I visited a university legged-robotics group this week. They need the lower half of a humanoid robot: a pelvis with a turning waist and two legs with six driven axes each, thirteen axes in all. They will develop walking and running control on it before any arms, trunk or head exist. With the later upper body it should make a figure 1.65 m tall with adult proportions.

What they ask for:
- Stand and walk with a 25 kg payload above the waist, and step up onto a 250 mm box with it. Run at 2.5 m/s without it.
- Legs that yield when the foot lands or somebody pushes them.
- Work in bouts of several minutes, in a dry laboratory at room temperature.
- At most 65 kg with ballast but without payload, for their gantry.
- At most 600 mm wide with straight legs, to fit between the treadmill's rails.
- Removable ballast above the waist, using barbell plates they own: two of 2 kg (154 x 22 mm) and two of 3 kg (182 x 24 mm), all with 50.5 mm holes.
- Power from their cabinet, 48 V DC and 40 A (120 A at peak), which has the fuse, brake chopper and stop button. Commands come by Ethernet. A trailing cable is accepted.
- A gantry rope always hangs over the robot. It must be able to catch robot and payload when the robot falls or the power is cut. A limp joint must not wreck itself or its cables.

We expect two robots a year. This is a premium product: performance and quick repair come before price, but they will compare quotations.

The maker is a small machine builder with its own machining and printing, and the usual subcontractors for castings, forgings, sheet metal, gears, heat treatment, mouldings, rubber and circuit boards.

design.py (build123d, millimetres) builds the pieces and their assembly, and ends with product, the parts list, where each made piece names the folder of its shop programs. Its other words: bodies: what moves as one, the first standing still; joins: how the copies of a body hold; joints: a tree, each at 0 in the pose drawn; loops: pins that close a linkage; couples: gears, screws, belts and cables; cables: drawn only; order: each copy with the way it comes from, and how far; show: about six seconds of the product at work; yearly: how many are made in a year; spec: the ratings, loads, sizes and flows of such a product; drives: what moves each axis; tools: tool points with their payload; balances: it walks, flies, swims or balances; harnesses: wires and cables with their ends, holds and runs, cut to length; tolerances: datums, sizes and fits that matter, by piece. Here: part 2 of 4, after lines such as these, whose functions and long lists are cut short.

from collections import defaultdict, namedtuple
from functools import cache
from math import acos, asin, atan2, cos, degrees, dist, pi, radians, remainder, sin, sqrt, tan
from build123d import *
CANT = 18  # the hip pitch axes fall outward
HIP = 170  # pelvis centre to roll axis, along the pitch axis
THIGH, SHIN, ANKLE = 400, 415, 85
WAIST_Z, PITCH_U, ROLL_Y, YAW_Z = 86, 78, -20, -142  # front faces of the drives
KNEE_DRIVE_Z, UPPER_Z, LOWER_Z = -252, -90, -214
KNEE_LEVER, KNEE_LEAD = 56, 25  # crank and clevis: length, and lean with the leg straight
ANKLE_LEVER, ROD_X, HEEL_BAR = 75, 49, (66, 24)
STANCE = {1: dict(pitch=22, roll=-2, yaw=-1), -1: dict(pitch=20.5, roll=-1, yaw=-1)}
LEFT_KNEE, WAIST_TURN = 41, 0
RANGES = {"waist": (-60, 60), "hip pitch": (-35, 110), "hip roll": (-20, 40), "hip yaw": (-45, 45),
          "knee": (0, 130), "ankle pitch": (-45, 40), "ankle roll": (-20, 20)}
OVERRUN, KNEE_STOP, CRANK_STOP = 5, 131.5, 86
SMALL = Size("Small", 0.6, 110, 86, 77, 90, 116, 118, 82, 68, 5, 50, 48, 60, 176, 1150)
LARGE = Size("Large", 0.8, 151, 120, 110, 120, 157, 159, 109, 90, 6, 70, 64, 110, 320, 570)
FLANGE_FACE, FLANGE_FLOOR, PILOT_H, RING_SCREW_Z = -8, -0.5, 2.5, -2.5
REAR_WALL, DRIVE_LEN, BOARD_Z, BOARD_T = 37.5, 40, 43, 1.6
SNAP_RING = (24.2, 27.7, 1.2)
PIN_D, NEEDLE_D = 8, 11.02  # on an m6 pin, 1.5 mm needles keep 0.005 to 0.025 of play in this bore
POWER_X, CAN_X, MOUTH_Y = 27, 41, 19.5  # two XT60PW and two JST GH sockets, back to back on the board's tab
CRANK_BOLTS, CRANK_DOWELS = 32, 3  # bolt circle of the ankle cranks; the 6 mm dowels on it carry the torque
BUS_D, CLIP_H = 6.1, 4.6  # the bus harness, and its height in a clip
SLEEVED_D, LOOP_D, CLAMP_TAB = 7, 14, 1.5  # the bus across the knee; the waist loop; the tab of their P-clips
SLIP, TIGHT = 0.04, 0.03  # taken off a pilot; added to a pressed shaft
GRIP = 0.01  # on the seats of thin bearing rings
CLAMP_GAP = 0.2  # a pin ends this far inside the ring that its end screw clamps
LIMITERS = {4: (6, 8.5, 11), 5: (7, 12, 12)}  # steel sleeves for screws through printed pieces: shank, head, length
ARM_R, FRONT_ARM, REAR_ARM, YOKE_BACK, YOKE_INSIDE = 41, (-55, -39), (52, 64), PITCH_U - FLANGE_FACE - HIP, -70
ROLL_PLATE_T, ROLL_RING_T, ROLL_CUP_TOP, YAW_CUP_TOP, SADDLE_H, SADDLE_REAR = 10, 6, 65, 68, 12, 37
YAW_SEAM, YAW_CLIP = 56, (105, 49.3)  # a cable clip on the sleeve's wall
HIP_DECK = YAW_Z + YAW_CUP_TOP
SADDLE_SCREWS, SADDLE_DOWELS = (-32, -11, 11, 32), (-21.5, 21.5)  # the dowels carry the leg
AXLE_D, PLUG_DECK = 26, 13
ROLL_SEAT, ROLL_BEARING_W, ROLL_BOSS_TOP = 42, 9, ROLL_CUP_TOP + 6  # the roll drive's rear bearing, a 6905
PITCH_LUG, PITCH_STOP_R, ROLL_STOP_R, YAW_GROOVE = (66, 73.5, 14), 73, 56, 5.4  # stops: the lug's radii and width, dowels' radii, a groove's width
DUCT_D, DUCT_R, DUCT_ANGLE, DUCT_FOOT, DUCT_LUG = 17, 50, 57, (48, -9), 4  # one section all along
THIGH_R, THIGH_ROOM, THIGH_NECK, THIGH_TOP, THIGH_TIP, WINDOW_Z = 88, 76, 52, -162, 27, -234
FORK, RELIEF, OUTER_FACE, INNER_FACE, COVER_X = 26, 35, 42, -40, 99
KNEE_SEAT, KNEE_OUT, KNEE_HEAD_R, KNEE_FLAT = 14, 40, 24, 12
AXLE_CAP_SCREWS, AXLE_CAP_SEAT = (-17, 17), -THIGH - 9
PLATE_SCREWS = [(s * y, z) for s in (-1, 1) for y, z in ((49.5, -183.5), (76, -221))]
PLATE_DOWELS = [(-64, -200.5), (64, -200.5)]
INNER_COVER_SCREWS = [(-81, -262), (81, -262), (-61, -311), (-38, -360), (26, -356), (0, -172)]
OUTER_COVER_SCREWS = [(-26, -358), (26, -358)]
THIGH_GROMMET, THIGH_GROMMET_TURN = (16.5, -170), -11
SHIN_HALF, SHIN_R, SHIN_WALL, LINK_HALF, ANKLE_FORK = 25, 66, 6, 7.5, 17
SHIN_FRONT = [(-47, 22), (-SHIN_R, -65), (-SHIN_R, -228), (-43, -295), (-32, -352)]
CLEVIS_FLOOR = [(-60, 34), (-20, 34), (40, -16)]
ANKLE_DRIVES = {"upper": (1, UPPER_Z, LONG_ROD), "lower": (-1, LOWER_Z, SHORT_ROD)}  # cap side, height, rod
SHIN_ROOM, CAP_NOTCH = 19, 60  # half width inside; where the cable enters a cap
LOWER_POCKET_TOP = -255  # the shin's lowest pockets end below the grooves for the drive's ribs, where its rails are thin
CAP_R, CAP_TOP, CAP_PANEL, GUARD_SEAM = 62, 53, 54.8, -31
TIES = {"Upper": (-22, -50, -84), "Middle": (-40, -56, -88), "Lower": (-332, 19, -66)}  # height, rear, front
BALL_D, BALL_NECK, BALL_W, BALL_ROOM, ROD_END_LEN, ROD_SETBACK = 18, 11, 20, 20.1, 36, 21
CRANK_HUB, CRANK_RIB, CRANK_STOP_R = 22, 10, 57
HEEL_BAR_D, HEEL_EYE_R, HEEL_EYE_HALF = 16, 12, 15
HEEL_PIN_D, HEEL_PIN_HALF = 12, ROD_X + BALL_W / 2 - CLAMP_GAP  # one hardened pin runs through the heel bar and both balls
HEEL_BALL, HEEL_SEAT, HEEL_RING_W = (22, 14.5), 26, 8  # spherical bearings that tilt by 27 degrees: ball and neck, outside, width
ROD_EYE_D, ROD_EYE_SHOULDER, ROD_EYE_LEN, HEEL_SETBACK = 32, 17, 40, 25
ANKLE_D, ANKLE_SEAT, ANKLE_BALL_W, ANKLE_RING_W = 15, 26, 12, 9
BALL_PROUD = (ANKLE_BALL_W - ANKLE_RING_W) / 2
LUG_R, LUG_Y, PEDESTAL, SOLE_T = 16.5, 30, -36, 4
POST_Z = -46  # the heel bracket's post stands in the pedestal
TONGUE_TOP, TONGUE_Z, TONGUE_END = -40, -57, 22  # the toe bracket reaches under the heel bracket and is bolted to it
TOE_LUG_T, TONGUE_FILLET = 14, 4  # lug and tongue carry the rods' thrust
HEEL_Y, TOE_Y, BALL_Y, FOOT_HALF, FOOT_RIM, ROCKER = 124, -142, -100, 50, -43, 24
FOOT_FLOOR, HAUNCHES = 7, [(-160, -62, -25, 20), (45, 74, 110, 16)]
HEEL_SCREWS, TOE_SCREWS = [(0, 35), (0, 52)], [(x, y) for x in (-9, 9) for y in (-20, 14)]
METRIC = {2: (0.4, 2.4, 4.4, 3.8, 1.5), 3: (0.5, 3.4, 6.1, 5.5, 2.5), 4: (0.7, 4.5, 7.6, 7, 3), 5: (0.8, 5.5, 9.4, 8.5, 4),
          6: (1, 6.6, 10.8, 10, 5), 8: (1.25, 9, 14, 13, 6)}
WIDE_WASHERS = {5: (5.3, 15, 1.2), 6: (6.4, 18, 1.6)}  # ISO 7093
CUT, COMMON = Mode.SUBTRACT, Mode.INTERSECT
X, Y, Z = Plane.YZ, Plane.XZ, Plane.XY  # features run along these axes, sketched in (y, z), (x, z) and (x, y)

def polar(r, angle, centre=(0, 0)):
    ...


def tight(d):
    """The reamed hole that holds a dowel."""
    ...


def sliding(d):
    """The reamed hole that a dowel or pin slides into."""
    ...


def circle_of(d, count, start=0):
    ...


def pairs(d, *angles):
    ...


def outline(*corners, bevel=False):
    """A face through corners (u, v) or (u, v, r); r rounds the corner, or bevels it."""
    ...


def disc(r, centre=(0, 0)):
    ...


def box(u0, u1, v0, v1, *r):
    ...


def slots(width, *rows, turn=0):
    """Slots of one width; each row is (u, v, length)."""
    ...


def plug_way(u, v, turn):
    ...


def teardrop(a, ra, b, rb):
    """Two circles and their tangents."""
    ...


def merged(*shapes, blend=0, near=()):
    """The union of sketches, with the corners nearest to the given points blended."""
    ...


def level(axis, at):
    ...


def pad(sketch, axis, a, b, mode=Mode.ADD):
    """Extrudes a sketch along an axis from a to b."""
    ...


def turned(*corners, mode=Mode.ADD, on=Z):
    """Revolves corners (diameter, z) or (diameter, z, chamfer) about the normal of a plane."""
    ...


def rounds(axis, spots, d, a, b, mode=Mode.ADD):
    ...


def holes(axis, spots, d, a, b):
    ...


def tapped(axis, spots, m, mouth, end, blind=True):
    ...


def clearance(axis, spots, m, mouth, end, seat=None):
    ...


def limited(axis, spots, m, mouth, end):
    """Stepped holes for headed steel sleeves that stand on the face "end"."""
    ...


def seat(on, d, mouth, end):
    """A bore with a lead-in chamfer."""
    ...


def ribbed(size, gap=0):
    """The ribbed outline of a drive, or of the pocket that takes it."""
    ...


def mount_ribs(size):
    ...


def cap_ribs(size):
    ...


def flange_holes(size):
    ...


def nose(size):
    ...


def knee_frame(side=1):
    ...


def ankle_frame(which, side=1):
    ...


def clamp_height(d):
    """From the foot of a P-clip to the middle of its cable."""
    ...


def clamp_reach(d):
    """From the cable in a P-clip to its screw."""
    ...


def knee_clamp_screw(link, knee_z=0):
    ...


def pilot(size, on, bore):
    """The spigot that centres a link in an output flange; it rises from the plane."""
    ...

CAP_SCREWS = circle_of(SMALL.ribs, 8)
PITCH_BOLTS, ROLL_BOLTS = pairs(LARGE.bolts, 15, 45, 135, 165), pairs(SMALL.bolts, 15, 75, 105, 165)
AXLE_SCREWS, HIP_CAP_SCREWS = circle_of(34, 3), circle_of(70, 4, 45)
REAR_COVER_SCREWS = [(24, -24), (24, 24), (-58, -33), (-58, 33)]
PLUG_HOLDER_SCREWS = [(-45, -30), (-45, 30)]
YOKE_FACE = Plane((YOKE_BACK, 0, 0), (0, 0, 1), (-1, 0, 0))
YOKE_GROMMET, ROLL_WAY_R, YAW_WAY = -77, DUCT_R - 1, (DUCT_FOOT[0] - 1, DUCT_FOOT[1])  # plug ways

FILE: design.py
def make_hip_bracket(side):
    """The right one is fitted turned over, so its top is -z."""
    (y0, y1), (y2, y3), deep = FRONT_ARM, REAR_ARM, YOKE_BACK - YOKE_INSIDE
    near, far, half = -side * PITCH_LUG[0], -side * PITCH_LUG[1], PITCH_LUG[2] / 2
    ear = outline((-28, -side * 38), (-half, near, 8), (-half, far), (half, far), (half, near, 8), (28, -side * 38))
    with BuildPart() as part:
        pad(merged(disc(ARM_R), box(YOKE_BACK, 0, -ARM_R, ARM_R)), Y, y0, y3)
        pad(outline((-70, 0), (-70, side * ARM_R), (-62, side * ARM_R, 10), (-47, side * 53, 5), polar(ARM_R, side * 77), (0, 0)), Y, y0, y1)
        pad(merged(disc(53), box(-50, 50, -ARM_R, ARM_R), ear, blend=8, near=pairs(106, 50, 130) + [(-20, -side * 49), (20, -side * 49)]), X, YOKE_BACK, YOKE_INSIDE)
        pad(outline((50, y0), (50, y1), (YOKE_INSIDE, y1, 7.5), (YOKE_INSIDE, y2, 7.5), (50, y2), (50, y3), (YOKE_BACK, y3, 3),
                    (YOKE_BACK, -42), (-58, y0, 6)), Z, -80, 80, COMMON)
        pad(box(-half, half, near, far), X, YOKE_BACK, YOKE_BACK + FLANGE_FACE + 0.5)  # the pitch's stop lug; its ear stops the inward roll
        pilot(LARGE, YOKE_FACE, 0)
        clearance(YOKE_FACE, PITCH_BOLTS, 6, deep - 7, 0, -9)
        holes(YOKE_FACE, [(LARGE.bolts / 2, 0)], sliding(4), 0, -6)
        pad(teardrop((0, 0), 28, (37, 0), 8), X, YOKE_BACK - PILOT_H, YOKE_INSIDE, CUT)  # cable way
        pad(plug_way(YOKE_GROMMET, 0, 90), Y, y3, 35, CUT)
        pad(box(-62, -25, -25, 25, 10), Y, y2, y3, CUT)  # window and pocket
        pad(box(-61.5, -40.5, -24.5, 24.5, 10), Y, y1, y0 + 5, CUT)
        holes(Y, [(0, 0)], AXLE_D, y0, y3)
        clearance(Y, ROLL_BOLTS, 5, y0, y1, -46)
        holes(Y, [(SMALL.bolts / 2, 0)], sliding(4), y0, y1)
        tapped(Y, AXLE_SCREWS + HIP_CAP_SCREWS, 3, y0, y0 + 8)
        tapped(Y, AXLE_SCREWS + REAR_COVER_SCREWS + PLUG_HOLDER_SCREWS, 3, y3, y3 - 8)
    return part.part


def make_roll_spacer():
    t = ROLL_Y + FLANGE_FACE - FRONT_ARM[1]
    with BuildPart() as part:
        turned((0, -t), (92, -t, 1), (92, 0, 0.5), (0, 0))
        pilot(SMALL, Z, 0)
        seat(Z, 25 + SLIP, -t, PILOT_H)
        clearance(Z, ROLL_BOLTS, 5, -t, 0)
        holes(Z, [(SMALL.bolts / 2, 0)], sliding(4), -t, 0)
        holes(Z, circle_of(SMALL.bolts + 1, 4, 45), 18, 1 - t, 0)
    return part.part


def make_roll_axle():
    """The crossed roller locates the hip, so the rear bearing floats, and this journal slides into it by hand, with assembly paste"""
    end = ROLL_Y + ROLL_BOSS_TOP - ROLL_BEARING_W - REAR_ARM[1]
    with BuildPart() as part:
        turned((18, 3, 1.5), (42, 3, 0.5), (42, 0), (AXLE_D - 0.02, 0), (AXLE_D - 0.02, -12.5), (25 - GRIP, -12.5), (25 - GRIP, end, 0.5), (18, end, 1.5))
        clearance(Z, AXLE_SCREWS, 3, 0, 3)
    return part.part


def saddle_holes(a, b):
    row = -HIP_DECK - SADDLE_H / 2
    clearance(Z, [(row, y) for y in SADDLE_SCREWS], 5, a, b)
    holes(Z, [(row, y) for y in SADDLE_DOWELS], sliding(6), a, b)


def roll_stop(side):
    """The dowel in the roll cup that meets the top of the bracket's rear arm."""
    return polar(ROLL_STOP_R, 180 + side * (CANT + RANGES["hip roll"][1] + OVERRUN - degrees(acos((ARM_R + 4) / ROLL_STOP_R))))


def make_roll_plate():
    foot = -HIP_DECK - 0.2
    with BuildPart() as part:
        pad(merged(disc(63.5), outline((30, -55), (foot, -38, 2), (foot, 38, 2), (30, 55)), blend=10, near=[(36, -52), (36, 52)]), Z, -ROLL_PLATE_T, 0)
        holes(Z, [(0, 0)], nose(SMALL), -ROLL_PLATE_T, 0)
        clearance(Z, mount_ribs(SMALL), 4, -ROLL_PLATE_T, 0)
        saddle_holes(-ROLL_PLATE_T, 0)
    return part.part


def make_roll_ring():
    """One of two halves."""
    with BuildPart() as part:
        pad((disc(64) - disc(49)) & box(0.25, 70, -70, 70), Z, -ROLL_RING_T, 0)
        clearance(Z, mount_ribs(SMALL), 4, -ROLL_RING_T, 0, -2)
        holes(Z, circle_of(SMALL.ribs - 2, 8, 10), 3.4, -ROLL_RING_T, 0)
    return part.part


def make_roll_cup():
    foot, top, wall = -HIP_DECK - 0.2, ROLL_CUP_TOP, ROLL_CUP_TOP - 4
    with BuildPart() as part:
        pad(ribbed(SMALL), Z, DRIVE_LEN, SADDLE_REAR - ROLL_Y)
        pad(merged(disc(63.5), outline((30, -55), (foot, -38, 2), (foot, 38, 2), (30, 55)), blend=10, near=[(36, -52), (36, 52)]), Z, SADDLE_REAR - ROLL_Y, top)
        rounds(Z, [(0, 0)], ROLL_SEAT + 9, top, ROLL_BOSS_TOP)
        rounds(Z, [roll_stop(1), roll_stop(-1)], 14.5, top, ROLL_BOSS_TOP)
        seat(Z, SMALL.stator, DRIVE_LEN, wall)
        holes(Z, [(0, 0)], ROLL_SEAT - 3, wall, top)
        seat(Z, ROLL_SEAT - GRIP, ROLL_BOSS_TOP, ROLL_BOSS_TOP - ROLL_BEARING_W)
        tapped(Z, mount_ribs(SMALL), 4, DRIVE_LEN, DRIVE_LEN + 10)
        saddle_holes(DRIVE_LEN, top)
        holes(Z, [roll_stop(1), roll_stop(-1)], tight(8), ROLL_BOSS_TOP, top - 0.5)
        for angle in (-DUCT_ANGLE, DUCT_ANGLE):
            pad(plug_way(*polar(ROLL_WAY_R, angle), angle + 90), Z, wall, top, CUT)
        tapped(Z, pairs(2 * DUCT_R, DUCT_ANGLE - 16), 3, top, wall, blind=False)
    return part.part


def make_yaw_cup():
    """Its saddle is faced to the measured length of the roll drive with its cup."""
    top, wall, (x, y) = YAW_CUP_TOP, YAW_CUP_TOP - 5, YAW_WAY
    with BuildPart() as part:
        pad(ribbed(SMALL), Z, YAW_SEAM, top)
        pad(box(-37, 37, ROLL_Y, SADDLE_REAR, 2), Z, top, top + SADDLE_H)
        pad(box(-33, 33, ROLL_Y + 16, SADDLE_REAR - 14, 7), Z, top, top + SADDLE_H, CUT)
        pad(box(-7, 7, ROLL_Y, SADDLE_REAR), Z, top + SADDLE_H - 2, top + SADDLE_H, CUT)  # for the roll drive's lowest rib
        seat(Z, SMALL.stator, YAW_SEAM, wall)
        clearance(Z, mount_ribs(SMALL), 4, YAW_SEAM, top)
        for way in (-1, 1):
            pad(plug_way(way * x, y, 90), Z, wall, top, CUT)
        for mouth, way, deep in ((ROLL_Y, 1, 12), (SADDLE_REAR, -1, 10)):
            tapped(Y, [(x, top + SADDLE_H / 2) for x in SADDLE_SCREWS], 5, mouth, mouth + way * deep)
            holes(Y, [(x, top + SADDLE_H / 2) for x in SADDLE_DOWELS], tight(6), mouth, mouth + way * 9)
    return part.part


def make_hip_cap():
    with BuildPart() as part:
        turned((0, 9), (2 * ARM_R, 9, 1.5), (2 * ARM_R, 0), (60, 0), (60, 6.6), (0, 6.6))
        clearance(Z, HIP_CAP_SCREWS, 3, 9, 0, 2.5)
    return part.part


def make_hip_rear_cover():
    y, top = REAR_ARM[1], REAR_ARM[1] + 28
    plan = lambda inset: outline((YOKE_BACK + inset, inset - ARM_R, 14 - inset), (ARM_R - inset, inset - ARM_R, ARM_R - 1 - inset),
                                 (ARM_R - inset, ARM_R - inset, ARM_R - 1 - inset), (YOKE_BACK + inset, ARM_R - inset, 14 - inset))
    with BuildPart() as part:
        for inset, mode in ((0, Mode.ADD), (2.4, CUT)):
            loft([level(Y, at) * plan(inset + more) for at, more in ((y, 0), (top - 7 - inset / 2, 0), (top - inset, 6))], ruled=True, mode=mode)
        rounds(Y, REAR_COVER_SCREWS[:2], 10.4, y, top - 8)
        rounds(Y, REAR_COVER_SCREWS[2:], 12, y, top - 8)
        clearance(Y, REAR_COVER_SCREWS, 3, top, y, y + 2.5)
    return part.part


def make_plug_holder():
    """Carries the inline plugs across the hip bracket's window."""
    y = REAR_ARM[1]
    with BuildPart() as part:
        pad(outline((y, 35), (y + PLUG_DECK, 35, 1.5), (y + PLUG_DECK, -35, 1.5), (y, -35), (y, -25), (y + 10, -25, 2), (y + 10, 25, 2), (y, 25)), X, -51, -39)
        for way in (-1, 1):
            pad(box(y + PLUG_DECK, y + 20, way * 17, way * 19), X, -49, -41)
        clearance(Y, PLUG_HOLDER_SCREWS, 3, y + PLUG_DECK, y)
    return part.part


def duct_spot(r, y, angle=DUCT_ANGLE):
    return r * sin(radians(angle)), y, -r * cos(radians(angle))


@cache
def duct_path():
    start, bend = ROLL_Y + ROLL_CUP_TOP, 15
    wide = DUCT_R + 2 * bend
    with BuildLine() as path:
        Line(duct_spot(DUCT_R, start), duct_spot(DUCT_R, 58))
        ThreePointArc(duct_spot(DUCT_R, 58), duct_spot(DUCT_R + bend, 58 + bend), duct_spot(wide, 58))
        Line(duct_spot(wide, 58), duct_spot(wide, 30))
        Bezier(duct_spot(wide, 30), duct_spot(wide, 6), (*DUCT_FOOT, HIP_DECK + 22), (*DUCT_FOOT, HIP_DECK))
    return path.wire()


def make_cable_duct(side):
    """A slit along its inner side takes the bus once both drives are shut."""
    start, path = ROLL_Y + ROLL_CUP_TOP, duct_path()
    mouth, lug = duct_spot(DUCT_R, 0)[::2], duct_spot(DUCT_R, 0, DUCT_ANGLE - 16)[::2]
    with BuildPart() as part:
        sweep(level(Y, start) * disc(DUCT_D / 2, mouth), path)
        pad(teardrop(mouth, 9.5, lug, 4), Y, start, start + DUCT_LUG)
        rounds(Z, [DUCT_FOOT], 20, HIP_DECK, HIP_DECK + 2)
        slit = Pos(*mouth) * Rot(0, 0, DUCT_ANGLE - 90) * box(0, 10.5, -BUS_D / 2, BUS_D / 2)
        sweep(level(Y, start) * merged(disc(DUCT_D / 2 - 1.8, mouth), slit), path, mode=CUT)
        clearance(Y, [lug], 3, start, start + DUCT_LUG)
        if side < 0:
            mirror(about=Plane.YZ, mode=Mode.REPLACE)
    return part.part


# ---- Thigh
KNEE, KNEE_DRIVE = (0, -THIGH), (0, KNEE_DRIVE_Z)
YAW_BOLTS, YAW_DOWEL = pairs(SMALL.bolts, 60, 90, 120), 15
KNEE_BOLTS = pairs(LARGE.bolts, 105, 135, 165)
KNEE_CRANK_FLOOR = [(-4, -17), (26, 0), (-4, 17)]


def thigh_outline(top=THIGH_TOP, inset=0):
    r, neck, tip = THIGH_R - inset, THIGH_NECK - inset, THIGH_TIP - inset
    front = teardrop(KNEE_DRIVE, r, KNEE, tip) & box(-100, 0, -500, 0)
    rear = teardrop((0, -300), 48 - inset, KNEE, tip)
    return merged(disc(r, KNEE_DRIVE) & box(-100, 100, -400, -176), front & box(-100, 0, -500, -200), rear, box(-neck, neck, -200, top - inset),
                  blend=10 + inset, near=[(-neck, -181), (neck, -181), (43, -329)])


def thigh_relief():
    """What is pocketed on the inner faces of both thigh plates, to let the shin's drives pass."""
    lower = outline((-69, -283), (-25, -373, 10), (THIGH_TIP, -373, 26), (THIGH_TIP, -420), (110, -420), (110, WINDOW_Z), (0, WINDOW_Z))
    return merged(disc(THIGH_ROOM, KNEE_DRIVE), lower)


def axle_cap_screws(facing):
    return [(facing * (FORK + KNEE_OUT) / 2, y) for y in AXLE_CAP_SCREWS]


def axle_seat(facing):
    """A cheek ends at the knee's axis, in half a bore; a cap is screwed on below."""
    pad(box(-50, 50, -THIGH - 40, -THIGH), X, facing * FORK, facing * OUTER_FACE, CUT)
    holes(X, [KNEE], 20, facing * FORK, facing * OUTER_FACE)
    tapped(Z, axle_cap_screws(facing), 5, -THIGH, 12 - THIGH)


def make_axle_cap():
    with BuildPart() as part:
        pad(thigh_outline() & box(-50, 50, -THIGH - 40, -THIGH), X, FORK, KNEE_OUT)
        holes(X, [KNEE], 20 - SLIP, FORK, KNEE_OUT)  # it nips the axle
        clearance(Z, axle_cap_screws(1), 5, -THIGH - THIGH_TIP, -THIGH, AXLE_CAP_SEAT)
    return part.part


def make_thigh_frame(side):
    flange = YAW_Z + FLANGE_FACE
    with BuildPart() as part:
        pad(thigh_outline(), X, -FORK, OUTER_FACE)
        turned((126, THIGH_TOP), (160, THIGH_TOP), (160, THIGH_TOP - 12), (126, THIGH_TOP - 12), mode=CUT)
        turned((0, THIGH_TOP), (126, THIGH_TOP), (126, YAW_Z - 1), (102, YAW_Z - 1), (102, flange), (0, flange))
        pilot(SMALL, Z.offset(flange), 0)
        folded = Pos(*KNEE) * Rot(0, 0, KNEE_STOP) * box(-SHIN_R, SHIN_R, -250, -130)  # the rear wall ends in a land for the folded shin
        room = merged(disc(THIGH_ROOM, KNEE_DRIVE), box(-46, 46, -220, THIGH_TOP, 7.5), box(-100, 0, -450, WINDOW_Z - 8), box(0, 100, -450, KNEE_DRIVE_Z), folded)
        pad(room, X, -FORK, FORK, CUT)
        pad(box(1.5 - FORK, FORK, -300, WINDOW_Z, 8), Y, -100, -60, CUT)
        pad(thigh_relief() & room, X, FORK, RELIEF, CUT)
        holes(X, [KNEE_DRIVE], nose(LARGE), FORK, OUTER_FACE)
        tapped(knee_frame(), mount_ribs(LARGE), 4, 0, RELIEF - OUTER_FACE)
        axle_seat(1)
        pad(box(-50, 50, -THIGH, KNEE_FLAT + 0.1 - THIGH), X, KNEE_OUT, OUTER_FACE, CUT)  # this step keeps the axle from turning
        pad(plug_way(*THIGH_GROMMET, THIGH_GROMMET_TURN), X, FORK, OUTER_FACE, CUT)
        tapped(X, [knee_clamp_screw("thigh", -THIGH)], 4, OUTER_FACE, RELIEF, blind=False)
        tapped(X, OUTER_COVER_SCREWS, 3, OUTER_FACE, RELIEF, blind=False)
        tapped(X, PLATE_SCREWS, 4, -FORK, -FORK + 10)
        holes(X, PLATE_DOWELS, tight(4), -FORK, -FORK + 5)
        holes(Z, [(0, 0)], 30, THIGH_TOP, flange + PILOT_H)
        holes(Z, pairs(78, 38, 143, 168) + [polar(39, -9)], 15, THIGH_TOP + 3, flange)
        with BuildSketch() as grooves:  # for the yaw's stop dowels
            half = RANGES["hip yaw"][1] + OVERRUN
            for middle in (45, 225):
                SlotArc(Edge.make_circle(SMALL.ribs / 2, start_angle=middle - half, end_angle=middle + half), YAW_GROOVE)
        pad(grooves.sketch, Z, YAW_Z, YAW_Z - 5.5, CUT)
        with BuildSketch() as pockets:  # between the grooves
            for middle in (143, 323):
                SlotArc(Edge.make_circle(55, start_angle=middle - 21, end_angle=middle + 21), 9)
        pad(pockets.sketch, Z, YAW_Z, THIGH_TOP + 4, CUT)
        for way in (-1, 1):  # arched facets over the top slots
            pad(box(-25, 25, THIGH_TOP - 12, THIGH_TOP + 9, 10) & box(-30, 30, THIGH_TOP, 0), Y, way * 70, way * 57, CUT)
        clearance(Z, YAW_BOLTS, 5, flange, THIGH_TOP)
        holes(Z, [polar(SMALL.bolts / 2, YAW_DOWEL)], sliding(4), flange, flange - 6)
        pad(slots(9, (-13, -170, 18), (13, -170, 18), (0, -191.5, 44), (0, -209.5, 44)), Y, -90, 90, CUT)
        if side < 0:
            mirror(about=Plane.YZ, mode=Mode.REPLACE)
    return part.part


def make_thigh_plate(side):
    with BuildPart() as part:
        pad(thigh_outline(THIGH_TOP - 0.3), X, INNER_FACE, -FORK)
        pad(thigh_relief(), X, -FORK, -RELIEF, CUT)
        rounds(X, [KNEE_DRIVE], 38, -RELIEF, -FORK)
        holes(X, [KNEE_DRIVE], 27, INNER_FACE, -FORK)
        seat(Plane((0, *KNEE_DRIVE), z_dir=(1, 0, 0)), 30 - GRIP, -FORK, -FORK - 13)  # bearing NA4903
        axle_seat(-1)
        holes(X, [polar(48, a, KNEE_DRIVE) for a in range(0, 360, 60)] + [(-4, -336)], 40, INNER_FACE, -FORK)
        clearance(X, PLATE_SCREWS, 4, INNER_FACE, -FORK)
        holes(X, PLATE_DOWELS, sliding(4), INNER_FACE, -FORK)
        tapped(X, INNER_COVER_SCREWS, 3, INNER_FACE, INNER_FACE + 7)
        if side < 0:
            mirror(about=Plane.YZ, mode=Mode.REPLACE)
    return part.part


def make_inner_cover(side):
    top = THIGH_TOP - 0.5
    with BuildPart() as part:
        loft([level(X, INNER_FACE - x) * thigh_outline(top, inset) for x, inset in ((0, 0), (3, 0), (7, 4))], ruled=True)
        pad(teardrop(KNEE_DRIVE, 70, (-4, -320), 25), X, INNER_FACE, INNER_FACE - 4.5, CUT)
        turned((0, INNER_FACE), (44, INNER_FACE), (44, INNER_FACE - 10.5, 2), (0, INNER_FACE - 10.5), on=Plane((0, *KNEE), z_dir=(1, 0, 0)))
        holes(X, [KNEE], 38, INNER_FACE, INNER_FACE - 8.5)
        holes(X, PLATE_SCREWS, 7.6, INNER_FACE, INNER_FACE - 4.4)
        clearance(X, INNER_COVER_SCREWS, 3, INNER_FACE - 7, INNER_FACE, INNER_FACE - 3)
        if side < 0:
            mirror(about=Plane.YZ, mode=Mode.REPLACE)
    return part.part


@cache
def outer_cover_body(wall):
    """The skin of the outer thigh cover, or the room inside it."""
    top = THIGH_TOP - 0.5 - wall
    plan = lambda inset: merged(teardrop(KNEE_DRIVE, THIGH_R + 1 - inset, KNEE, 31 - inset), box(inset - 55, 55 - inset, -220, top + wall - inset, 8 - wall),
                                blend=12, near=[(-55, -182 - inset), (55, -182 - inset)])
    with BuildPart() as part:
        loft([level(X, x) * plan(wall + inset) for x, inset in ((OUTER_FACE, 0), (88, 0), (COVER_X + 1, 5))], ruled=True)
        with BuildSketch(Plane.XZ):
            with BuildLine():
                crown = Spline(*[(x - wall * 1.15, z) for x, z in ((90, -160), (98, -215), (COVER_X, -260), (96, -325), (77, -385), (52, -434))])
                Polyline(crown @ 1, (30, -434), (30, -160), crown @ 0)
            make_face()
        extrude(amount=100, both=True, mode=COMMON)
    return part.part


def make_outer_cover(side):
    skin, room, drive = outer_cover_body(0), outer_cover_body(2.2), knee_frame()
    grille = [(y * (half + 2) / 2, KNEE_DRIVE_Z + z, half - 2) for y in (-1, 1)
              for z, half in ((35, 26), (25, 40), (15, 46), (5, 48), (-5, 48), (-15, 46), (-25, 40), (-35, 26))]
    with BuildPart() as part:
        add(skin)
        add(room, mode=CUT)
        with BuildPart():
            rounds(drive, cap_ribs(LARGE), 7.6, DRIVE_LEN, DRIVE_LEN + 2)
            rounds(drive, cap_ribs(LARGE), 10, DRIVE_LEN + 2, 62)
            rounds(X, OUTER_COVER_SCREWS, 10, OUTER_FACE, COVER_X)
            add(outer_cover_body(1), mode=COMMON)
        clearance(drive, cap_ribs(LARGE), 3, 62, DRIVE_LEN, DRIVE_LEN + 3)
        clearance(X, OUTER_COVER_SCREWS, 3, COVER_X, OUTER_FACE, OUTER_FACE + 3)
        pad(slots(4.5, *grille), X, 94, COVER_X + 2, CUT)
        holes(X, [polar(LARGE.ribs / 2, a, KNEE_DRIVE) for a in (-112.5, -67.5)], 5, 86, COVER_X + 2)  # a key reaches the drive's two lowest screws
        pad(slots(11, (-27, THIGH_TOP - 10, 28), (27, THIGH_TOP - 10, 28)), X, 84, COVER_X + 2, CUT)
        pad(slots(4, (72, -240, 84), (80, -305, 44), (72, -312, 44), (64, -312, 56), turn=90), Y, -95, -45, CUT)
        pad(box(-45, 45, -THIGH - 40, 4 - THIGH), X, OUTER_FACE, OUTER_FACE + 9.5, CUT)  # for the knee's cable
        if side < 0:
            mirror(about=Plane.YZ, mode=Mode.REPLACE)
    return part.part


def make_knee_crank():
    middle, gap, arm = -OUTER_FACE, LINK_HALF + 0.5, slots(26, (KNEE_LEVER / 2, 0, KNEE_LEVER + 26))
    with BuildPart() as part:
        turned((0, -15.5), (22, -15.5), (22, middle - FORK), (17 + GRIP, middle - FORK),
               (17 + GRIP, middle - FORK - 13, 0.5), (0, middle - FORK - 13))
        pilot(LARGE, Z.offset(FLANGE_FACE), 62)
        plate = disc(51) & outline((-60, -60), (-30, -60), (30, -30, 30), (50, -8), (50, 8), (30, 30, 30), (-30, 60), (-60, 60))  # trimmed for the folded shin
        pad(merged(plate, arm, blend=7, near=[(45, -13), (45, 13)]), Z, -15.5, FLANGE_FACE)
        pad(arm, Z, middle - 18, -15.5)
        pad(outline(*KNEE_CRANK_FLOOR, (80, 17), (80, -17)), Z, middle - gap, middle + gap, CUT)
        seat(Z.shift_origin((KNEE_LEVER, 0, 0)), 12 - TIGHT, middle - 18, FLANGE_FACE)  # its pin is pressed in flush, at the bench
        holes(Z, [(0, 0), (22, 0)], 16, FLANGE_FACE, middle + gap + 4)
        holes(Z, [(LARGE.bolts / 2, 0)], sliding(4), FLANGE_FACE, FLANGE_FACE - 6)
        clearance(Z, KNEE_BOLTS, 6, -15.5, FLANGE_FACE)
        holes(Z, pairs(45, 90, 135) + [(-22.5, 0)], 14, -15.5, FLANGE_FACE)
    return part.part


def make_knee_link():
    length = THIGH + KNEE_DRIVE_Z
    with BuildPart() as part:
        pad(merged(disc(13), disc(13, (length, 0)), box(0, length, -8, 8), blend=20, near=[(x, y) for x in (10, length - 10) for y in (-8, 8)]), Z, -LINK_HALF, LINK_HALF)
        holes(Z, [(0, 0), (length, 0)], 14 - TIGHT, -LINK_HALF, LINK_HALF)  # plain bushes 12 x 14 x 15: 75 MPa at 13.5 kN, of the 250 they bear
    return part.part


def make_knee_axle():
    """It slides through cheeks and cones, and its nut clamps them."""
    out, d = KNEE_OUT, 20 - GRIP
    with BuildPart() as part:
        turned((14, out + 2.5, 0.5), (27, out + 2.5, 0.8), (27, out), (d, out), (d, 2 - out), (18.4, 2 - out), (18.4, -out),
               (20, -out), (20, -out - 7, 0.7), (14, -out - 7, 0.5))
        for way in (-1, 1):
            pad(box(-20, 20, out, out + 3), X, way * KNEE_FLAT, way * 15, CUT)
    return part.part


def make_knee_spacer():
    """Ground to the length that leaves each knee's tapered bearings free of play."""
    return make_ring(20.1, 23, 2 * KNEE_SEAT)


def make_pin(d, half, m):
    """A ground pin that slides into its holes and is held by a screw and a washer at each end."""
    with BuildPart() as part:
        turned((0, -half), (d - GRIP, -half, 0.5), (d - GRIP, half, 0.5), (0, half))
        for way in (-1, 1):
            tapped(Z, [(0, 0)], m, way * half, way * (half - 2 * m - 1))
    return part.part


# ---- Shin and foot
CLEVIS = polar(KNEE_LEVER, 90 + KNEE_LEAD)
ANKLE_CRANK_FLOOR = [(16, -21), (55.5, 0), (16, 21)]
ROD_Z = SHIN_HALF - SHIN_WALL - ROD_X  # the rod's plane, seen from its drive
CLEVIS_HALF, PITCH_SEAT = SHIN_HALF - 4, ANKLE_FORK + 1  # under the clevis pin's washers; the shoulders of the ankle's pitch bearings
ANKLE_PIN_HALF = PITCH_SEAT + ANKLE_RING_W + BALL_PROUD - CLAMP_GAP


@cache
def shin_outline():
    front = [(*p, 60) for p in SHIN_FRONT[1:-1]]
    blade = outline((0, 0), CLEVIS, polar(13, 162, CLEVIS), SHIN_FRONT[0], *front, polar(19, 192, (0, -SHIN)), (19, -SHIN), (19, -395, 30),
                    (14, -375, 30), (14, -345, 12), (19, -336.5, 5), (19, -290, 50),
                    (SHIN_R, -244, 64), (SHIN_R, -72, 64), polar(KNEE_HEAD_R, 31))
    return merged(blade, teardrop((0, 0), KNEE_HEAD_R, CLEVIS, 13), disc(19, (0, -SHIN)))


def crank_stop(which):
    """The dowel in the shin's wall that a crank's rib meets."""
    return polar(CRANK_STOP_R, 180 + CRANK_STOP + degrees(asin((CRANK_RIB + 8) / 2 / CRANK_STOP_R)), (0, ANKLE_DRIVES[which][1]))


def make_shin_frame(side):
    between, gap = (UPPER_Z + LOWER_Z) / 2, LINK_HALF + 0.5
    with BuildPart() as part:
        pad(shin_outline(), X, -SHIN_HALF, SHIN_HALF)
        rounds(X, [(0, 0)], 2 * KNEE_HEAD_R - 2, 0.5 - FORK, FORK - 0.5)  # with the cheeks, gap seals for the bearings' grease
        rounds(X, [(0, -SHIN)], 35, -FORK, FORK)
        pad(outline(*CLEVIS_FLOOR, (40, 80), (-60, 80)), X, -gap, gap, CUT)
        holes(X, [(0, 0)], 24, -FORK, FORK)
        holes(X, [CLEVIS], sliding(12), -FORK, FORK)
        for way in (-1, 1):
            holes(X, [CLEVIS], 16, way * CLEVIS_HALF, way * FORK)
            holes(X, [(0, 0)], 32, way * (KNEE_SEAT - 2), way * FORK)
            seat(X, 37 - TIGHT, way * (FORK - 0.5), way * KNEE_SEAT)  # bearings 32904
        for which, (cap, _, _) in ANKLE_DRIVES.items():
            drive = ankle_frame(which)
            pad(ribbed(SMALL, 0.5), drive, 0, 2 * SHIN_HALF, CUT)
            holes(drive, [(0, 0)], nose(SMALL), 0, -SHIN_WALL)
            tapped(drive, mount_ribs(SMALL), 4, 0, -SHIN_WALL, blind=False)
            holes(drive, pairs(SMALL.ribs, 45, 135) + cap_ribs(SMALL)[::2], 4.2, 0, -SHIN_WALL)
            holes(X, [crank_stop(which)], tight(8), -cap * SHIN_HALF, -cap * (SHIN_HALF - SHIN_WALL))
            holes(X, [crank_stop(which)], 9, -cap * (SHIN_HALF - SHIN_WALL), cap * SHIN_HALF)
        for way, size in ((-1, 29), (1, 25)):  # the rear rail is stouter: it meets the thigh
            pad(outline((way * 33, between, 4.5), *[(way * (33 + size), between + z, 4.5) for z in (-size, size)]), X, -FORK, FORK, CUT)
        holes(X, [(-14, -350), (2, -350), (-6, -384)], 4.2, -FORK, FORK)
        pad(box(-ANKLE_FORK, ANKLE_FORK, -SHIN - 30, -SHIN + 48, 7.5), Y, -50, 50, CUT)
        for low, high, mouth, floor in ((-64, 21, -70, -KNEE_HEAD_R), (-184, -120, -70, -20), (-360, LOWER_POCKET_TOP, -70, 10),
                                        (-64, -22, 70, 12), (-184, -120, 70, 20), (-278, LOWER_POCKET_TOP, 70, 19)):  # pockets
            pad(box(-SHIN_ROOM, SHIN_ROOM, low, high, 7.5), Y, mouth, floor, CUT)
        pad(box(-SHIN_ROOM - 2, SHIN_ROOM + 2, -334, -282, 7.5), Y, -70, 15, CUT)
        tapped(X, [knee_clamp_screw("shin")], 4, SHIN_HALF, SHIN_ROOM - 2, blind=False)
        holes(X, [(0, -SHIN)], 23, -FORK, FORK)
        for way in (-1, 1):
            seat(Plane((0, 0, -SHIN), z_dir=(way, 0, 0)), tight(ANKLE_SEAT), FORK, PITCH_SEAT)
        holes(X, [(rear + 1, z) for z, rear, _ in list(TIES.values())[:2]], 5.8, -FORK, FORK)
        if side < 0:
            mirror(about=Plane.YZ, mode=Mode.REPLACE)
    return part.part


def tie_loop(name, more=0):
    _, rear, front = TIES[name]
    half = SHIN_HALF + more
    return outline((-half, rear + more), (-half, front + 9 - more / 2), (-16 - more / 2, front - more), (16 + more / 2, front - more),
                   (half, front + 9 - more / 2), (half, rear + more))


def make_cable_tie(name):
    with BuildPart() as part:
        pad(tie_loop(name, 1.2), Z, -2, 2)
        pad(tie_loop(name), Z, -2, 2, CUT)
        pad(box(SHIN_HALF + 1.1, SHIN_HALF + 5.5, TIES[name][2] + 12, TIES[name][2] + 18), Z, -3.5, 3.5)  # head
    return part.part


@cache
def guard_body():
    top, bottom = SHIN_FRONT[0][1], SHIN_FRONT[-1][1]
    rows = [(top, -76), (-30, -89), (-100, -100), (-190, -101), (-270, -88), (bottom, -62)]  # height, front
    section = lambda y: outline((-FORK, -20), (-FORK, y + 10, 5), (-16, y, 5), (16, y, 5), (FORK, y + 10, 5), (FORK, -20))
    with BuildPart() as part:
        loft([level(Z, z) * section(y) for z, y in rows])
        loft([level(Z, z) * box(-22, 22, y + 7, -10, 7) for z, y in ((-20, -86), *rows[2:5], (-342, -64))], mode=CUT)
        pad(shin_outline(), X, -30, 30, CUT)
        pad(outline((-54, top + 1), (-92, -16), (-110, top + 1)), X, -30, 30, CUT)
        for name, (z, _, _) in TIES.items():
            pad(box(-40, 40, -120, 0) - tie_loop(name), Z, z - 2.5, z + 2.5, CUT)
    return part.part


def make_guard(low, high):
    """The knee pad or the shin guard: their common body between two heights."""
    with BuildPart() as part:
        add(guard_body())
        pad(box(-40, 40, -120, 0), Z, low, high, COMMON)
    return part.part

def make_ankle_cap():
    face, roof = 2 * SHIN_HALF - SHIN_WALL, CAP_TOP - 1.8
    rows = ((-33, 24), (-22, 36), (-11, 41), (0, 42), (11, 41), (22, 36), (33, 24))
    grille = [(-(half + 2) / 2, y, half - 2) for y, half in rows] + [(8, y, 12) for y, _ in rows]
    with BuildPart() as part:
        turned((0, CAP_TOP), (2 * CAP_R, CAP_TOP, 1.2), (2 * CAP_R, face + 0.3), (2 * CAP_R - 4, face + 0.3), (2 * CAP_R - 4, roof), (0, roof))
        rounds(Z, CAP_SCREWS, 7.6, DRIVE_LEN, face + 0.3)
        rounds(Z, CAP_SCREWS, 9.5, face + 0.3, CAP_TOP - 1.5)
        pad(disc(CAP_R), Z, DRIVE_LEN, CAP_TOP, COMMON)
        pad(box(POWER_X - 10.5, POWER_X + 10.5, -37, 37, 3), Z, roof, CAP_PANEL)  # over the power plugs
        pad(box(POWER_X - 8.7, POWER_X + 8.7, -35.2, 35.2, 1), Z, roof, CAP_PANEL - 1.4, CUT)
        clearance(Z, CAP_SCREWS, 3, CAP_TOP, DRIVE_LEN)
        holes(Z, CAP_SCREWS, 6.6, CAP_TOP, 49.6)
        pad(slots(4, *grille), Z, CAP_TOP - 2, CAP_TOP, CUT)
        holes(Z, pairs(2 * CAP_R - 2, CAP_NOTCH), 15, face, roof)  # cable notches
    return part.part


def make_ankle_crank():
    """The fork is as wide as the rod end's long ball, so that the jam nut and the rod swing into it freely."""
    inner, outer, hub = ROD_Z + BALL_W / 2 + 4.5, ROD_Z - BALL_W / 2 - 5.5, ROD_Z
    with BuildPart() as part:
        pad(teardrop((0, 0), CRANK_HUB, (ANKLE_LEVER, 0), 10), Z, outer, inner)
        pad(outline((-30, hub), (22, hub, 8), (44, outer), (44, outer - 3), (-30, outer - 3)), Y, -30, 30, CUT)
        pad(merged(disc(CRANK_HUB - 0.8), box(0, CRANK_STOP_R + 2, -CRANK_RIB / 2, CRANK_RIB / 2), blend=7, near=pairs(2 * CRANK_HUB, 13)), Z, inner, FLANGE_FACE)
        turned((0, FLANGE_FACE), (21 - SLIP, FLANGE_FACE), (21 - SLIP, FLANGE_FACE + PILOT_H, 0.5), (0, FLANGE_FACE + PILOT_H))
        holes(Z, [(0, 0)], 16, FLANGE_FACE + PILOT_H, hub + 2)
        pad(outline(*ANKLE_CRANK_FLOOR, (95, 21), (95, -21)), Z, ROD_Z - BALL_ROOM / 2, ROD_Z + BALL_ROOM / 2, CUT)
        holes(Z, [(ANKLE_LEVER, 0)], PIN_D - TIGHT, outer, inner)
        clearance(Z, circle_of(CRANK_BOLTS, 6, 30), 5, hub - 3, FLANGE_FACE, -21)
        holes(Z, circle_of(CRANK_BOLTS, CRANK_DOWELS), sliding(6), FLANGE_FACE, FLANGE_FACE - 10)
        for way in (-1, 1):
            holes(Y, [(-10, hub + 5), (10, hub + 5), (10, hub + 11)], 2.5, way * CRANK_HUB, way * 16.5)
    return part.part


def make_rod(length):
    end = length - HEEL_SETBACK
    with BuildPart() as part:
        turned((0, ROD_SETBACK), (12, ROD_SETBACK, 0.5), (12, end, 0.5), (0, end))
        tapped(Z, [(0, 0)], 8, ROD_SETBACK, ROD_SETBACK + 19)
        tapped(Z, [(0, 0)], 8, end, end - 19)
    return part.part


def make_rod_end():
    with BuildPart() as part:
        rounds(X, [(0, 0)], 24, -4, 4)
        turned((0, 10), (7.6, 10), (7.6, 14), (8, 14), (8, ROD_END_LEN, 0.6), (0, ROD_END_LEN))
        Sphere(BALL_D / 2 + 0.04, rotation=(0, 90, 0), mode=CUT)
    return part.part


def make_rod_ball(d, neck, bore):
    with BuildPart() as part:
        Sphere(d / 2)
        Cylinder(neck / 2, BALL_W)
        Hole(bore / 2)
    return part.part


def make_rod_eye():
    shoulder, half = ROD_EYE_SHOULDER, HEEL_RING_W / 2
    with BuildPart() as part:
        pad(merged(disc(ROD_EYE_D / 2), outline((-11, 10), (11, 10), (5, shoulder), (-5, shoulder)), blend=7, near=[(-7, 14), (7, 14)]), X, -half, half)
        turned((0, shoulder), (6.4, shoulder), (6.4, shoulder + 2), (8, shoulder + 2), (8, ROD_EYE_LEN, 0.8), (0, ROD_EYE_LEN))
        holes(X, [(0, 0)], tight(HEEL_SEAT), -half, half)
    return part.part


def make_heel_race():
    with BuildPart() as part:
        rounds(X, [(0, 0)], HEEL_SEAT, -HEEL_RING_W / 2, HEEL_RING_W / 2)
        Sphere(HEEL_BALL[0] / 2 + 0.04, rotation=(0, 90, 0), mode=CUT)
    return part.part


def make_ankle_cross():
    shoulder, d = LUG_Y - BALL_PROUD, ANKLE_D - GRIP
    end = shoulder + ANKLE_BALL_W - CLAMP_GAP
    half = [(d, end, 0.5), (d, shoulder), (18, shoulder), (18, 14), (28, 9)]
    with BuildPart() as part:
        turned((0, end), *half, *[(c[0], -c[1], *c[2:]) for c in half[::-1]], (0, -end))
        for way in (-1, 1):
            pad(box(-20, 20, -20, 20), X, way * 10.5, way * 15, CUT)
        holes(X, [(0, 0)], sliding(ANKLE_D), -15, 15)
        tapped(Z, [(0, 0)], 6, end, end - 13)
    return part.part


def make_heel_bar():
    """Pressed into the heel bracket up to its collar. It carries the heel pin up to the balls, which the pin's screws clamp to its ends."""
    end, d, eye, bore = ROD_X - BALL_W / 2, HEEL_BAR_D + GRIP, HEEL_EYE_HALF, HEEL_PIN_D + GRIP
    with BuildPart() as part:
        turned((bore, -end), (d - 0.4, -end, 0.3), (d - 0.4, -eye - 1), (d, -eye), (d, eye), (19, eye), (19, eye + 3, 0.5), (d - 0.4, eye + 4.5),
               (d - 0.4, end, 0.3), (bore, end))
    return part.part


def make_heel_bracket():
    base, tip, back, (y, z) = PEDESTAL + 8, TONGUE_FILLET + 0.5 - LUG_Y, LUG_Y + 13, HEEL_BAR
    post = outline((TONGUE_END + 0.5, -30), (TONGUE_END + 0.5, POST_Z), (60, POST_Z), (60, -16, 20), polar(HEEL_EYE_R, -25, HEEL_BAR),
                   polar(HEEL_EYE_R, 143, HEEL_BAR), (back + 3, 17, 5), (back, 17), (back, -30))
    with BuildPart() as part:
        pad(outline((-LUG_R, TONGUE_TOP), (LUG_R, TONGUE_TOP), (LUG_R, 17, 16), (-LUG_R, 17, 16)), Y, LUG_Y, back)
        pad(outline((tip, TONGUE_TOP), (back, TONGUE_TOP), (back, -18), (LUG_Y, -18), (LUG_Y, base, 7), (tip, base)), X, -LUG_R, LUG_R)
        pad(post, X, -9, 9)
        rounds(X, [HEEL_BAR], 2 * HEEL_EYE_R, -HEEL_EYE_HALF, HEEL_EYE_HALF)
        seat(Plane((0, 0, 0), z_dir=(0, 1, 0)), tight(ANKLE_SEAT), LUG_Y, LUG_Y + ANKLE_RING_W)
        holes(Y, [(0, 0)], 23, LUG_Y, LUG_Y + 11)
        holes(X, [HEEL_BAR], HEEL_BAR_D - TIGHT, -HEEL_EYE_HALF, HEEL_EYE_HALF)
        tapped(Y, [(0, z)], 4, y + HEEL_EYE_R, y, blind=False)
        tapped(Z, TOE_SCREWS, 5, TONGUE_TOP, base, blind=False)
        tapped(Z, HEEL_SCREWS, 5, POST_Z, POST_Z + 10)
    return part.part


def make_toe_bracket():
    front = -LUG_Y - TOE_LUG_T
    with BuildPart() as part:
        pad(merged(disc(LUG_R), outline((-LUG_R, TONGUE_Z), (LUG_R, TONGUE_Z), (LUG_R, -24), (8, -4), (-8, -4), (-LUG_R, -24)),
                   blend=8, near=[(-12, -12), (12, -12)]), Y, front, -LUG_Y)
        pad(outline((front, TONGUE_Z), (TONGUE_END, TONGUE_Z), (TONGUE_END, TONGUE_TOP), (-LUG_Y, TONGUE_TOP, TONGUE_FILLET), (-LUG_Y, -30), (front, -30)), X, -LUG_R, LUG_R)
        seat(Plane((0, 0, 0), z_dir=(0, -1, 0)), tight(ANKLE_SEAT), LUG_Y, LUG_Y + ANKLE_RING_W)
        holes(Y, [(0, 0)], 23, front, -LUG_Y)
        clearance(Z, TOE_SCREWS, 5, TONGUE_Z, TONGUE_TOP)
    return part.part


def foot_plan(inset):
    half, heel = FOOT_HALF - inset, FOOT_HALF - 4 - inset
    side = [(heel, HEEL_Y - inset, 8), (half, BALL_Y - 8, 30), (half - 9, TOE_Y + inset, 8)]
    return outline(*side, *[(-c[0], *c[1:]) for c in side[::-1]])


def rocker(z):
    """All that lies above the sole's line, when that is lifted to z."""
    return outline((130, z), (130, 0), (-170, 0), (-170, z + (170 + BALL_Y) * tan(radians(ROCKER))), (BALL_Y, z, 40))


def make_foot():
    bottom = SOLE_T - ANKLE
    floor = bottom + FOOT_FLOOR
    with BuildPart() as part:
        loft([level(Z, z) * foot_plan(inset) for z, inset in ((bottom, 0), (FOOT_RIM - 2, 0), (FOOT_RIM, 1.5))], ruled=True)
        pad(rocker(bottom), X, -60, 60, COMMON)
        with BuildPart(mode=CUT):
            pad(foot_plan(5), Z, bottom, FOOT_RIM)
            pad(rocker(floor), X, -60, 60, COMMON)
            for start, crest, end, t in HAUNCHES:
                pad(outline((start, floor), (crest, bottom + t, 30), (end, floor)), X, -60, 60, CUT)
        loft([level(Z, floor - 1) * box(-27, 27, -76, 78, 4), level(Z, PEDESTAL) * box(-21, 21, -LUG_Y - TOE_LUG_T - 3, 63, 3)], ruled=True)
        fillet(part.edges(Select.NEW), 3)
        pad(box(-LUG_R - 0.4, LUG_R + 0.4, -LUG_Y - TOE_LUG_T - 0.4, TONGUE_END + 0.4), Z, TONGUE_Z, PEDESTAL, CUT)
        pad(box(-9.4, 9.4, 0, 60.4), Z, POST_Z, PEDESTAL, CUT)
        pad(box(-LUG_R - 0.4, LUG_R + 0.4, 0, 44), Z, TONGUE_TOP - 0.5, PEDESTAL, CUT)
        for x0, x1, y0, y1, roof in ((-20, 20, -11, 5, TONGUE_Z), (-20, -9, 26, 46, POST_Z), (9, 20, 26, 46, POST_Z)):
            pad(box(x0, x1, y0, y1, 3), Z, bottom, roof - 6, CUT)
        limited(Z, TOE_SCREWS, 5, bottom, TONGUE_Z)
        limited(Z, HEEL_SCREWS, 5, bottom, POST_Z)
    return part.part


SOLE_BEND = BALL_Y + 40 * tan(radians(ROCKER / 2))  # where the sole leaves the floor
SOLE_HALF, SOLE_TOE = 46, 39


def make_sole():
    centre = (SOLE_BEND, SOLE_T - ANKLE + 40)
    with BuildPart() as part:
        with BuildSketch(Plane.YZ):
            with BuildLine():
                ends = []
                for r in (40, 40 + SOLE_T):
                    arc = CenterArc(centre, r, 270, -ROCKER)
                    ends.append((Line(arc @ 0, (HEEL_Y - 2, centre[1] - r)) @ 1, PolarLine(arc @ 1, SOLE_TOE, 180 - ROCKER) @ 1))
                for a, b in zip(*ends):
                    Line(a, b)
            make_face()
        extrude(amount=SOLE_HALF, both=True)
    return part.part


# ---- Standard parts
def make_ring(bore, d, width):
    with BuildPart() as part:
        turned((bore, 0), (d, 0), (d, width), (bore, width))
    return part.part


def make_race(bore, d, width, outer):
    """One ring of a bearing; balls, rollers and seals are left out."""
    middle = bore + (0.5 if bore > 50 else 0.42 if width < 5 else 0.32) * (d - bore)
    free, seated = (middle + 0.06, d) if outer else (middle, bore)
    with BuildPart() as part:
        turned((free, 0), (seated, 0, 0.3), (seated, width, 0.3), (free, width))
    return part.part


def make_screw(m, length, button=False):
    head, key = METRIC[m][3:]
    with BuildPart() as part:
        if button:
            turned((0, -length), (m, -length), (m, 0), (1.9 * m, 0), (1.9 * m, 0.15 * m), (m, 0.55 * m), (0, 0.55 * m))
        else:
            turned((0, -length), (m, -length), (m, 0), (head, 0), (head, m), (0, m))
        with BuildSketch(part.faces().sort_by(Axis.Z)[-1]):
            RegularPolygon((0.6 * m if button else key) / 2, 6, major_radius=False)
        extrude(amount=-0.4 * m, mode=CUT)
    return part.part


def make_set_screw(m, length):
    with BuildPart() as part:
        turned((0, -length), (m, -length), (m, 0), (0, 0))
        with BuildSketch():
            RegularPolygon(m / 4, 6, major_radius=False)
        extrude(amount=-0.4 * m, mode=CUT)
    return part.part


def make_dowel(d, length, thread=0):
    with BuildPart() as part:
        turned((0, 0), (d, 0, 0.4), (d, length, 0.4), (0, length))
        if thread:
            holes(Z, [(0, 0)], thread, length, length - 8)
    return part.part


def make_hexagon(flats, bore, height, stud=0):
    """A nut, or a spacer post with a threaded stud."""
    with BuildPart() as part:
        with BuildSketch():
            RegularPolygon(flats / 2, 6, major_radius=False)
        extrude(amount=height)
        holes(Z, [(0, 0)], bore, height, 2 if stud else 0)
        if stud:
            rounds(Z, [(0, 0)], bore, 0, -stud)
    return part.part


def make_cable_clip():
    with BuildPart() as part:
        pad(box(-5, 5, -5, 5, 1), Z, 0, 1.2)
        rounds(X, [(0, CLIP_H)], BUS_D + 2, -2.5, 2.5)
        holes(X, [(0, CLIP_H)], BUS_D, -5, 5)
        pad(box(-5, 5, -1.4, 1.4), Z, CLIP_H, CLIP_H + BUS_D, CUT)  # the wires snap in one by one
    return part.part


def make_p_clip(d):
    """Drawn shut, band and lining as one."""
    middle, screw = (0, clamp_height(d)), (0, clamp_reach(d))
    with BuildPart() as part:
        rounds(X, [middle], d + 3.6, -4.5, 4.5)
        pad(merged(box(-4, 4, 0, screw[1]), disc(4, screw)), Z, 0, CLAMP_TAB)
        holes(X, [middle], d, -5, 5)
        holes(Z, [screw], 4.3, 0, CLAMP_TAB)
    return part.part


def make_oval_grommet(length):
    """Its slit is drawn shut."""
    with BuildPart() as part:
        pad(plug_way(0, 0, 0) - disc(BUS_D / 2), Z, 0, length)
    return part.part


def make_snap_ring():
    bore, d, width = SNAP_RING
    with BuildPart() as part:
        pad(disc(d / 2) - disc(bore / 2) - box(-1.5, 1.5, 0, d), Z, 0, width)
    return part.part


def make_locknut():
    with BuildPart() as part:
        turned((20, 0), (26, 0), (32, 2), (32, 6), (20, 6))
        with PolarLocations(16, 4):
            Box(4, 4, 14, mode=CUT)
    return part.part


# ---- The stance: both soles flat on the floor
def point(place, *p):
    return [round(v, 4) for v in (place * Pos(*p)).position]


def way(place, *v):
    return [round(c, 6) for c in (place * Pos(*v)).position - place.position]


def root(f, low, high):
    rising = f(high) > 0
    for _ in range(45):
        middle = (low + high) / 2
        low, high = (low, middle) if (f(middle) > 0) == rising else (middle, high)
    return low


def leg_frames(pelvis, side, knee):
    q = STANCE[side]
    yoke = pelvis * Rot(0, side * CANT, 0) * Rot(-q["pitch"], 0, 0) * Pos(side * HIP, 0, 0)
    hip = yoke * Rot(0, -side * (CANT + q["roll"]), 0)
    thigh = hip * Rot(0, 0, side * q["yaw"])
    shin = thigh * Pos(0, 0, -THIGH) * Rot(knee, 0, 0)
    up = way(shin.inverse(), 0, 0, 1)
    lift, roll = degrees(atan2(up[1], up[2])), -side * degrees(asin(up[0]))
    cross = shin * Pos(0, 0, -SHIN) * Rot(-lift, 0, 0)
    angles = {"hip pitch": q["pitch"], "hip roll": q["roll"], "hip yaw": q["yaw"], "knee": knee, "ankle pitch": lift, "ankle roll": roll}
    return dict(yoke=yoke, hip=hip, thigh=thigh, shin=shin, cross=cross, foot=cross * Rot(0, -side * roll, 0), angles=angles)


PELVIS = Pos(0, 0, ANKLE - leg_frames(Location(), 1, LEFT_KNEE)["foot"].position.Z)
TORSO = PELVIS * Rot(0, 0, WAIST_TURN)
LEGS = {1: leg_frames(PELVIS, 1, LEFT_KNEE),
        -1: leg_frames(PELVIS, -1, root(lambda knee: leg_frames(PELVIS, -1, knee)["foot"].position.Z - ANKLE, 25, 80))}
HANDS = {1: "Left", -1: "Right"}
FLIP = Rot(180, 0, 0)

# ---- Copies, bodies, joints and the order of assembly
places, bodies = defaultdict(list), defaultdict(list, pelvis=[])
joins, joints, couples, loops, drives, order, mounted_drives, holds = [], [], [], [], [], [], {}, {}
BEARINGS = {"6704": (20, 27, 4), "6705": (25, 32, 4), "6905": (25, ROLL_SEAT, ROLL_BEARING_W), "32904": (20, 37, 12), "NA4903": (17, 30, 13),
            "GE15": (ANKLE_D, ANKLE_SEAT, ANKLE_RING_W), "RA9008": (90, 106, 8), "RA12008": (120, 136, 8)}


def put(piece, body, place, **held):
    """Places a copy; press="Pin-1" and the like join it to another."""
    places[piece].append(place)
    name = f"{piece}-{len(places[piece])}"
    bodies[body].append(name)
    joins.extend([name, other, how] for how, other in held.items())
    return name


def step(steps, names, place, *v, travel=90):
    steps.append({"put": [names] if isinstance(names, str) else list(names), "from": way(place, *(v or (0, 0, 1))), "travel": travel})
    return names


def group(name, first):
    return {"group": name, "steps": [{"put": [first]}]}


def fit(steps, unit, place, *v, travel=120):
    steps.append(unit)
    step(steps, "@" + unit["group"], place, *v, travel=travel)


def screws(steps, size, body, place, spots, z, heads=1, kind="Cap screw"):
    """Screws whose heads bear on the plane z of a frame, on its upper (1) or lower (-1) side. Those in metal get medium threadlocker."""
    names = [put(f"{kind} {size}", body, place * Pos(*p, z) * Rot(90 - 90 * heads, 0, 0)) for p in spots]
    return step(steps, names, place, 0, 0, heads)


def sleeved_screws(steps, m, length, body, place, spots):
    """Screws through a printed piece, each tightened on a steel sleeve that stands on the frame's xy plane."""
    step(steps, [put(f"Compression limiter M{m}", body, place * Pos(*p, 0)) for p in spots], place)
    screws(steps, f"M{m}x{length}", body, place, spots, LIMITERS[m][2] + 1)


def end_screw(steps, m, body, place):
    """A wide washer on the frame's xy plane, and the screw that holds it to the end of a pin."""
    step(steps, put(f"Wide washer M{m}", body, place), place)
    screws(steps, f"M{m}x{2 * m}", body, place, [(0, 0)], WIDE_WASHERS[m][2], kind="Button screw")


def bearing(code, place, inner_body, shaft, outer_body, housing):
    """The rings are lightly pressed; those in aluminium also get retaining compound, as that seat opens when warm.
    Without a shaft named, the inner ring slides on."""
    inner = place * Pos(0, 0, -BALL_PROUD) if code == "GE15" else place
    return [put(f"Bearing {code} inner ring", inner_body, inner, **({"press": shaft} if shaft else {})),
            put(f"Bearing {code} outer ring", outer_body, place, press=housing)]


def dowels(steps, size, body, host, place, spots, z, side=1):
    """Dowels that stand on the plane z of a frame, pressed in from its upper (1) or lower (-1) side."""
    return step(steps, [put(f"Dowel {size}", body, place * Pos(*p, z), press=host) for p in spots], place, 0, 0, side)


def hinge(name, on, moves, place, *axis, span=None):
    joints.append({"name": name, "type": "hinge", "on": on, "moves": moves, "at": point(place, 0, 0, 0), "axis": way(place, *axis), **({"range": span} if span else {})})


def clip(steps, name, body, on, place):
    """An adhesive cable clip; it stands on the frame's xy plane, and the cable runs along x."""
    holds[name] = {"by": step(steps, put("Cable clip", body, place, glue=on), place), "at": point(place, 0, 0, CLIP_H), "along": way(place, 1, 0, 0)}


def p_clip(steps, name, body, place, d, length):
    """A lined steel clip that one screw shuts on the cable; it stands on the frame's xy plane, and the cable runs along x."""
    holds[name] = {"by": step(steps, put(f"P-clip {d}", body, place), place), "at": point(place, 0, 0, clamp_height(d)), "along": way(place, 1, 0, 0)}
    holds[name]["after"] = holds[name]["by"]
    screws(steps, f"M4x{length}", body, place, [(0, clamp_reach(d))], CLAMP_TAB)


def bush(steps, name, body, on, place, kind=None, length=8):
    """A slit grommet, pushed in round its cable from the frame's +z."""
    copy = step(steps, put(kind or f"Oval grommet {length}", body, place, glue=on), place, travel=30)
    holds[name] = {"by": copy, "after": copy, "at": point(place, 0, 0, length / 2), "along": way(place, 0, 0, 1)}


def seal_flange(unit, size, body, out, place, bolts):
    """Set screws with thread sealant shut the gear room at every hole of a flange that the link's bolts leave free."""
    taken = [point(out.inverse() * place, *p, 0)[:2] for p in bolts]
    free = [p for p in flange_holes(size) if all(dist(p, q) > 1 for q in taken)]
    screws(unit["steps"], f"M{size.bolt}x6", body, out, free, FLANGE_FACE + 0.5, -1, kind="Set screw")
    return unit


def span(kind, angle):
    return [round(end - angle, 1) for end in RANGES[kind]]
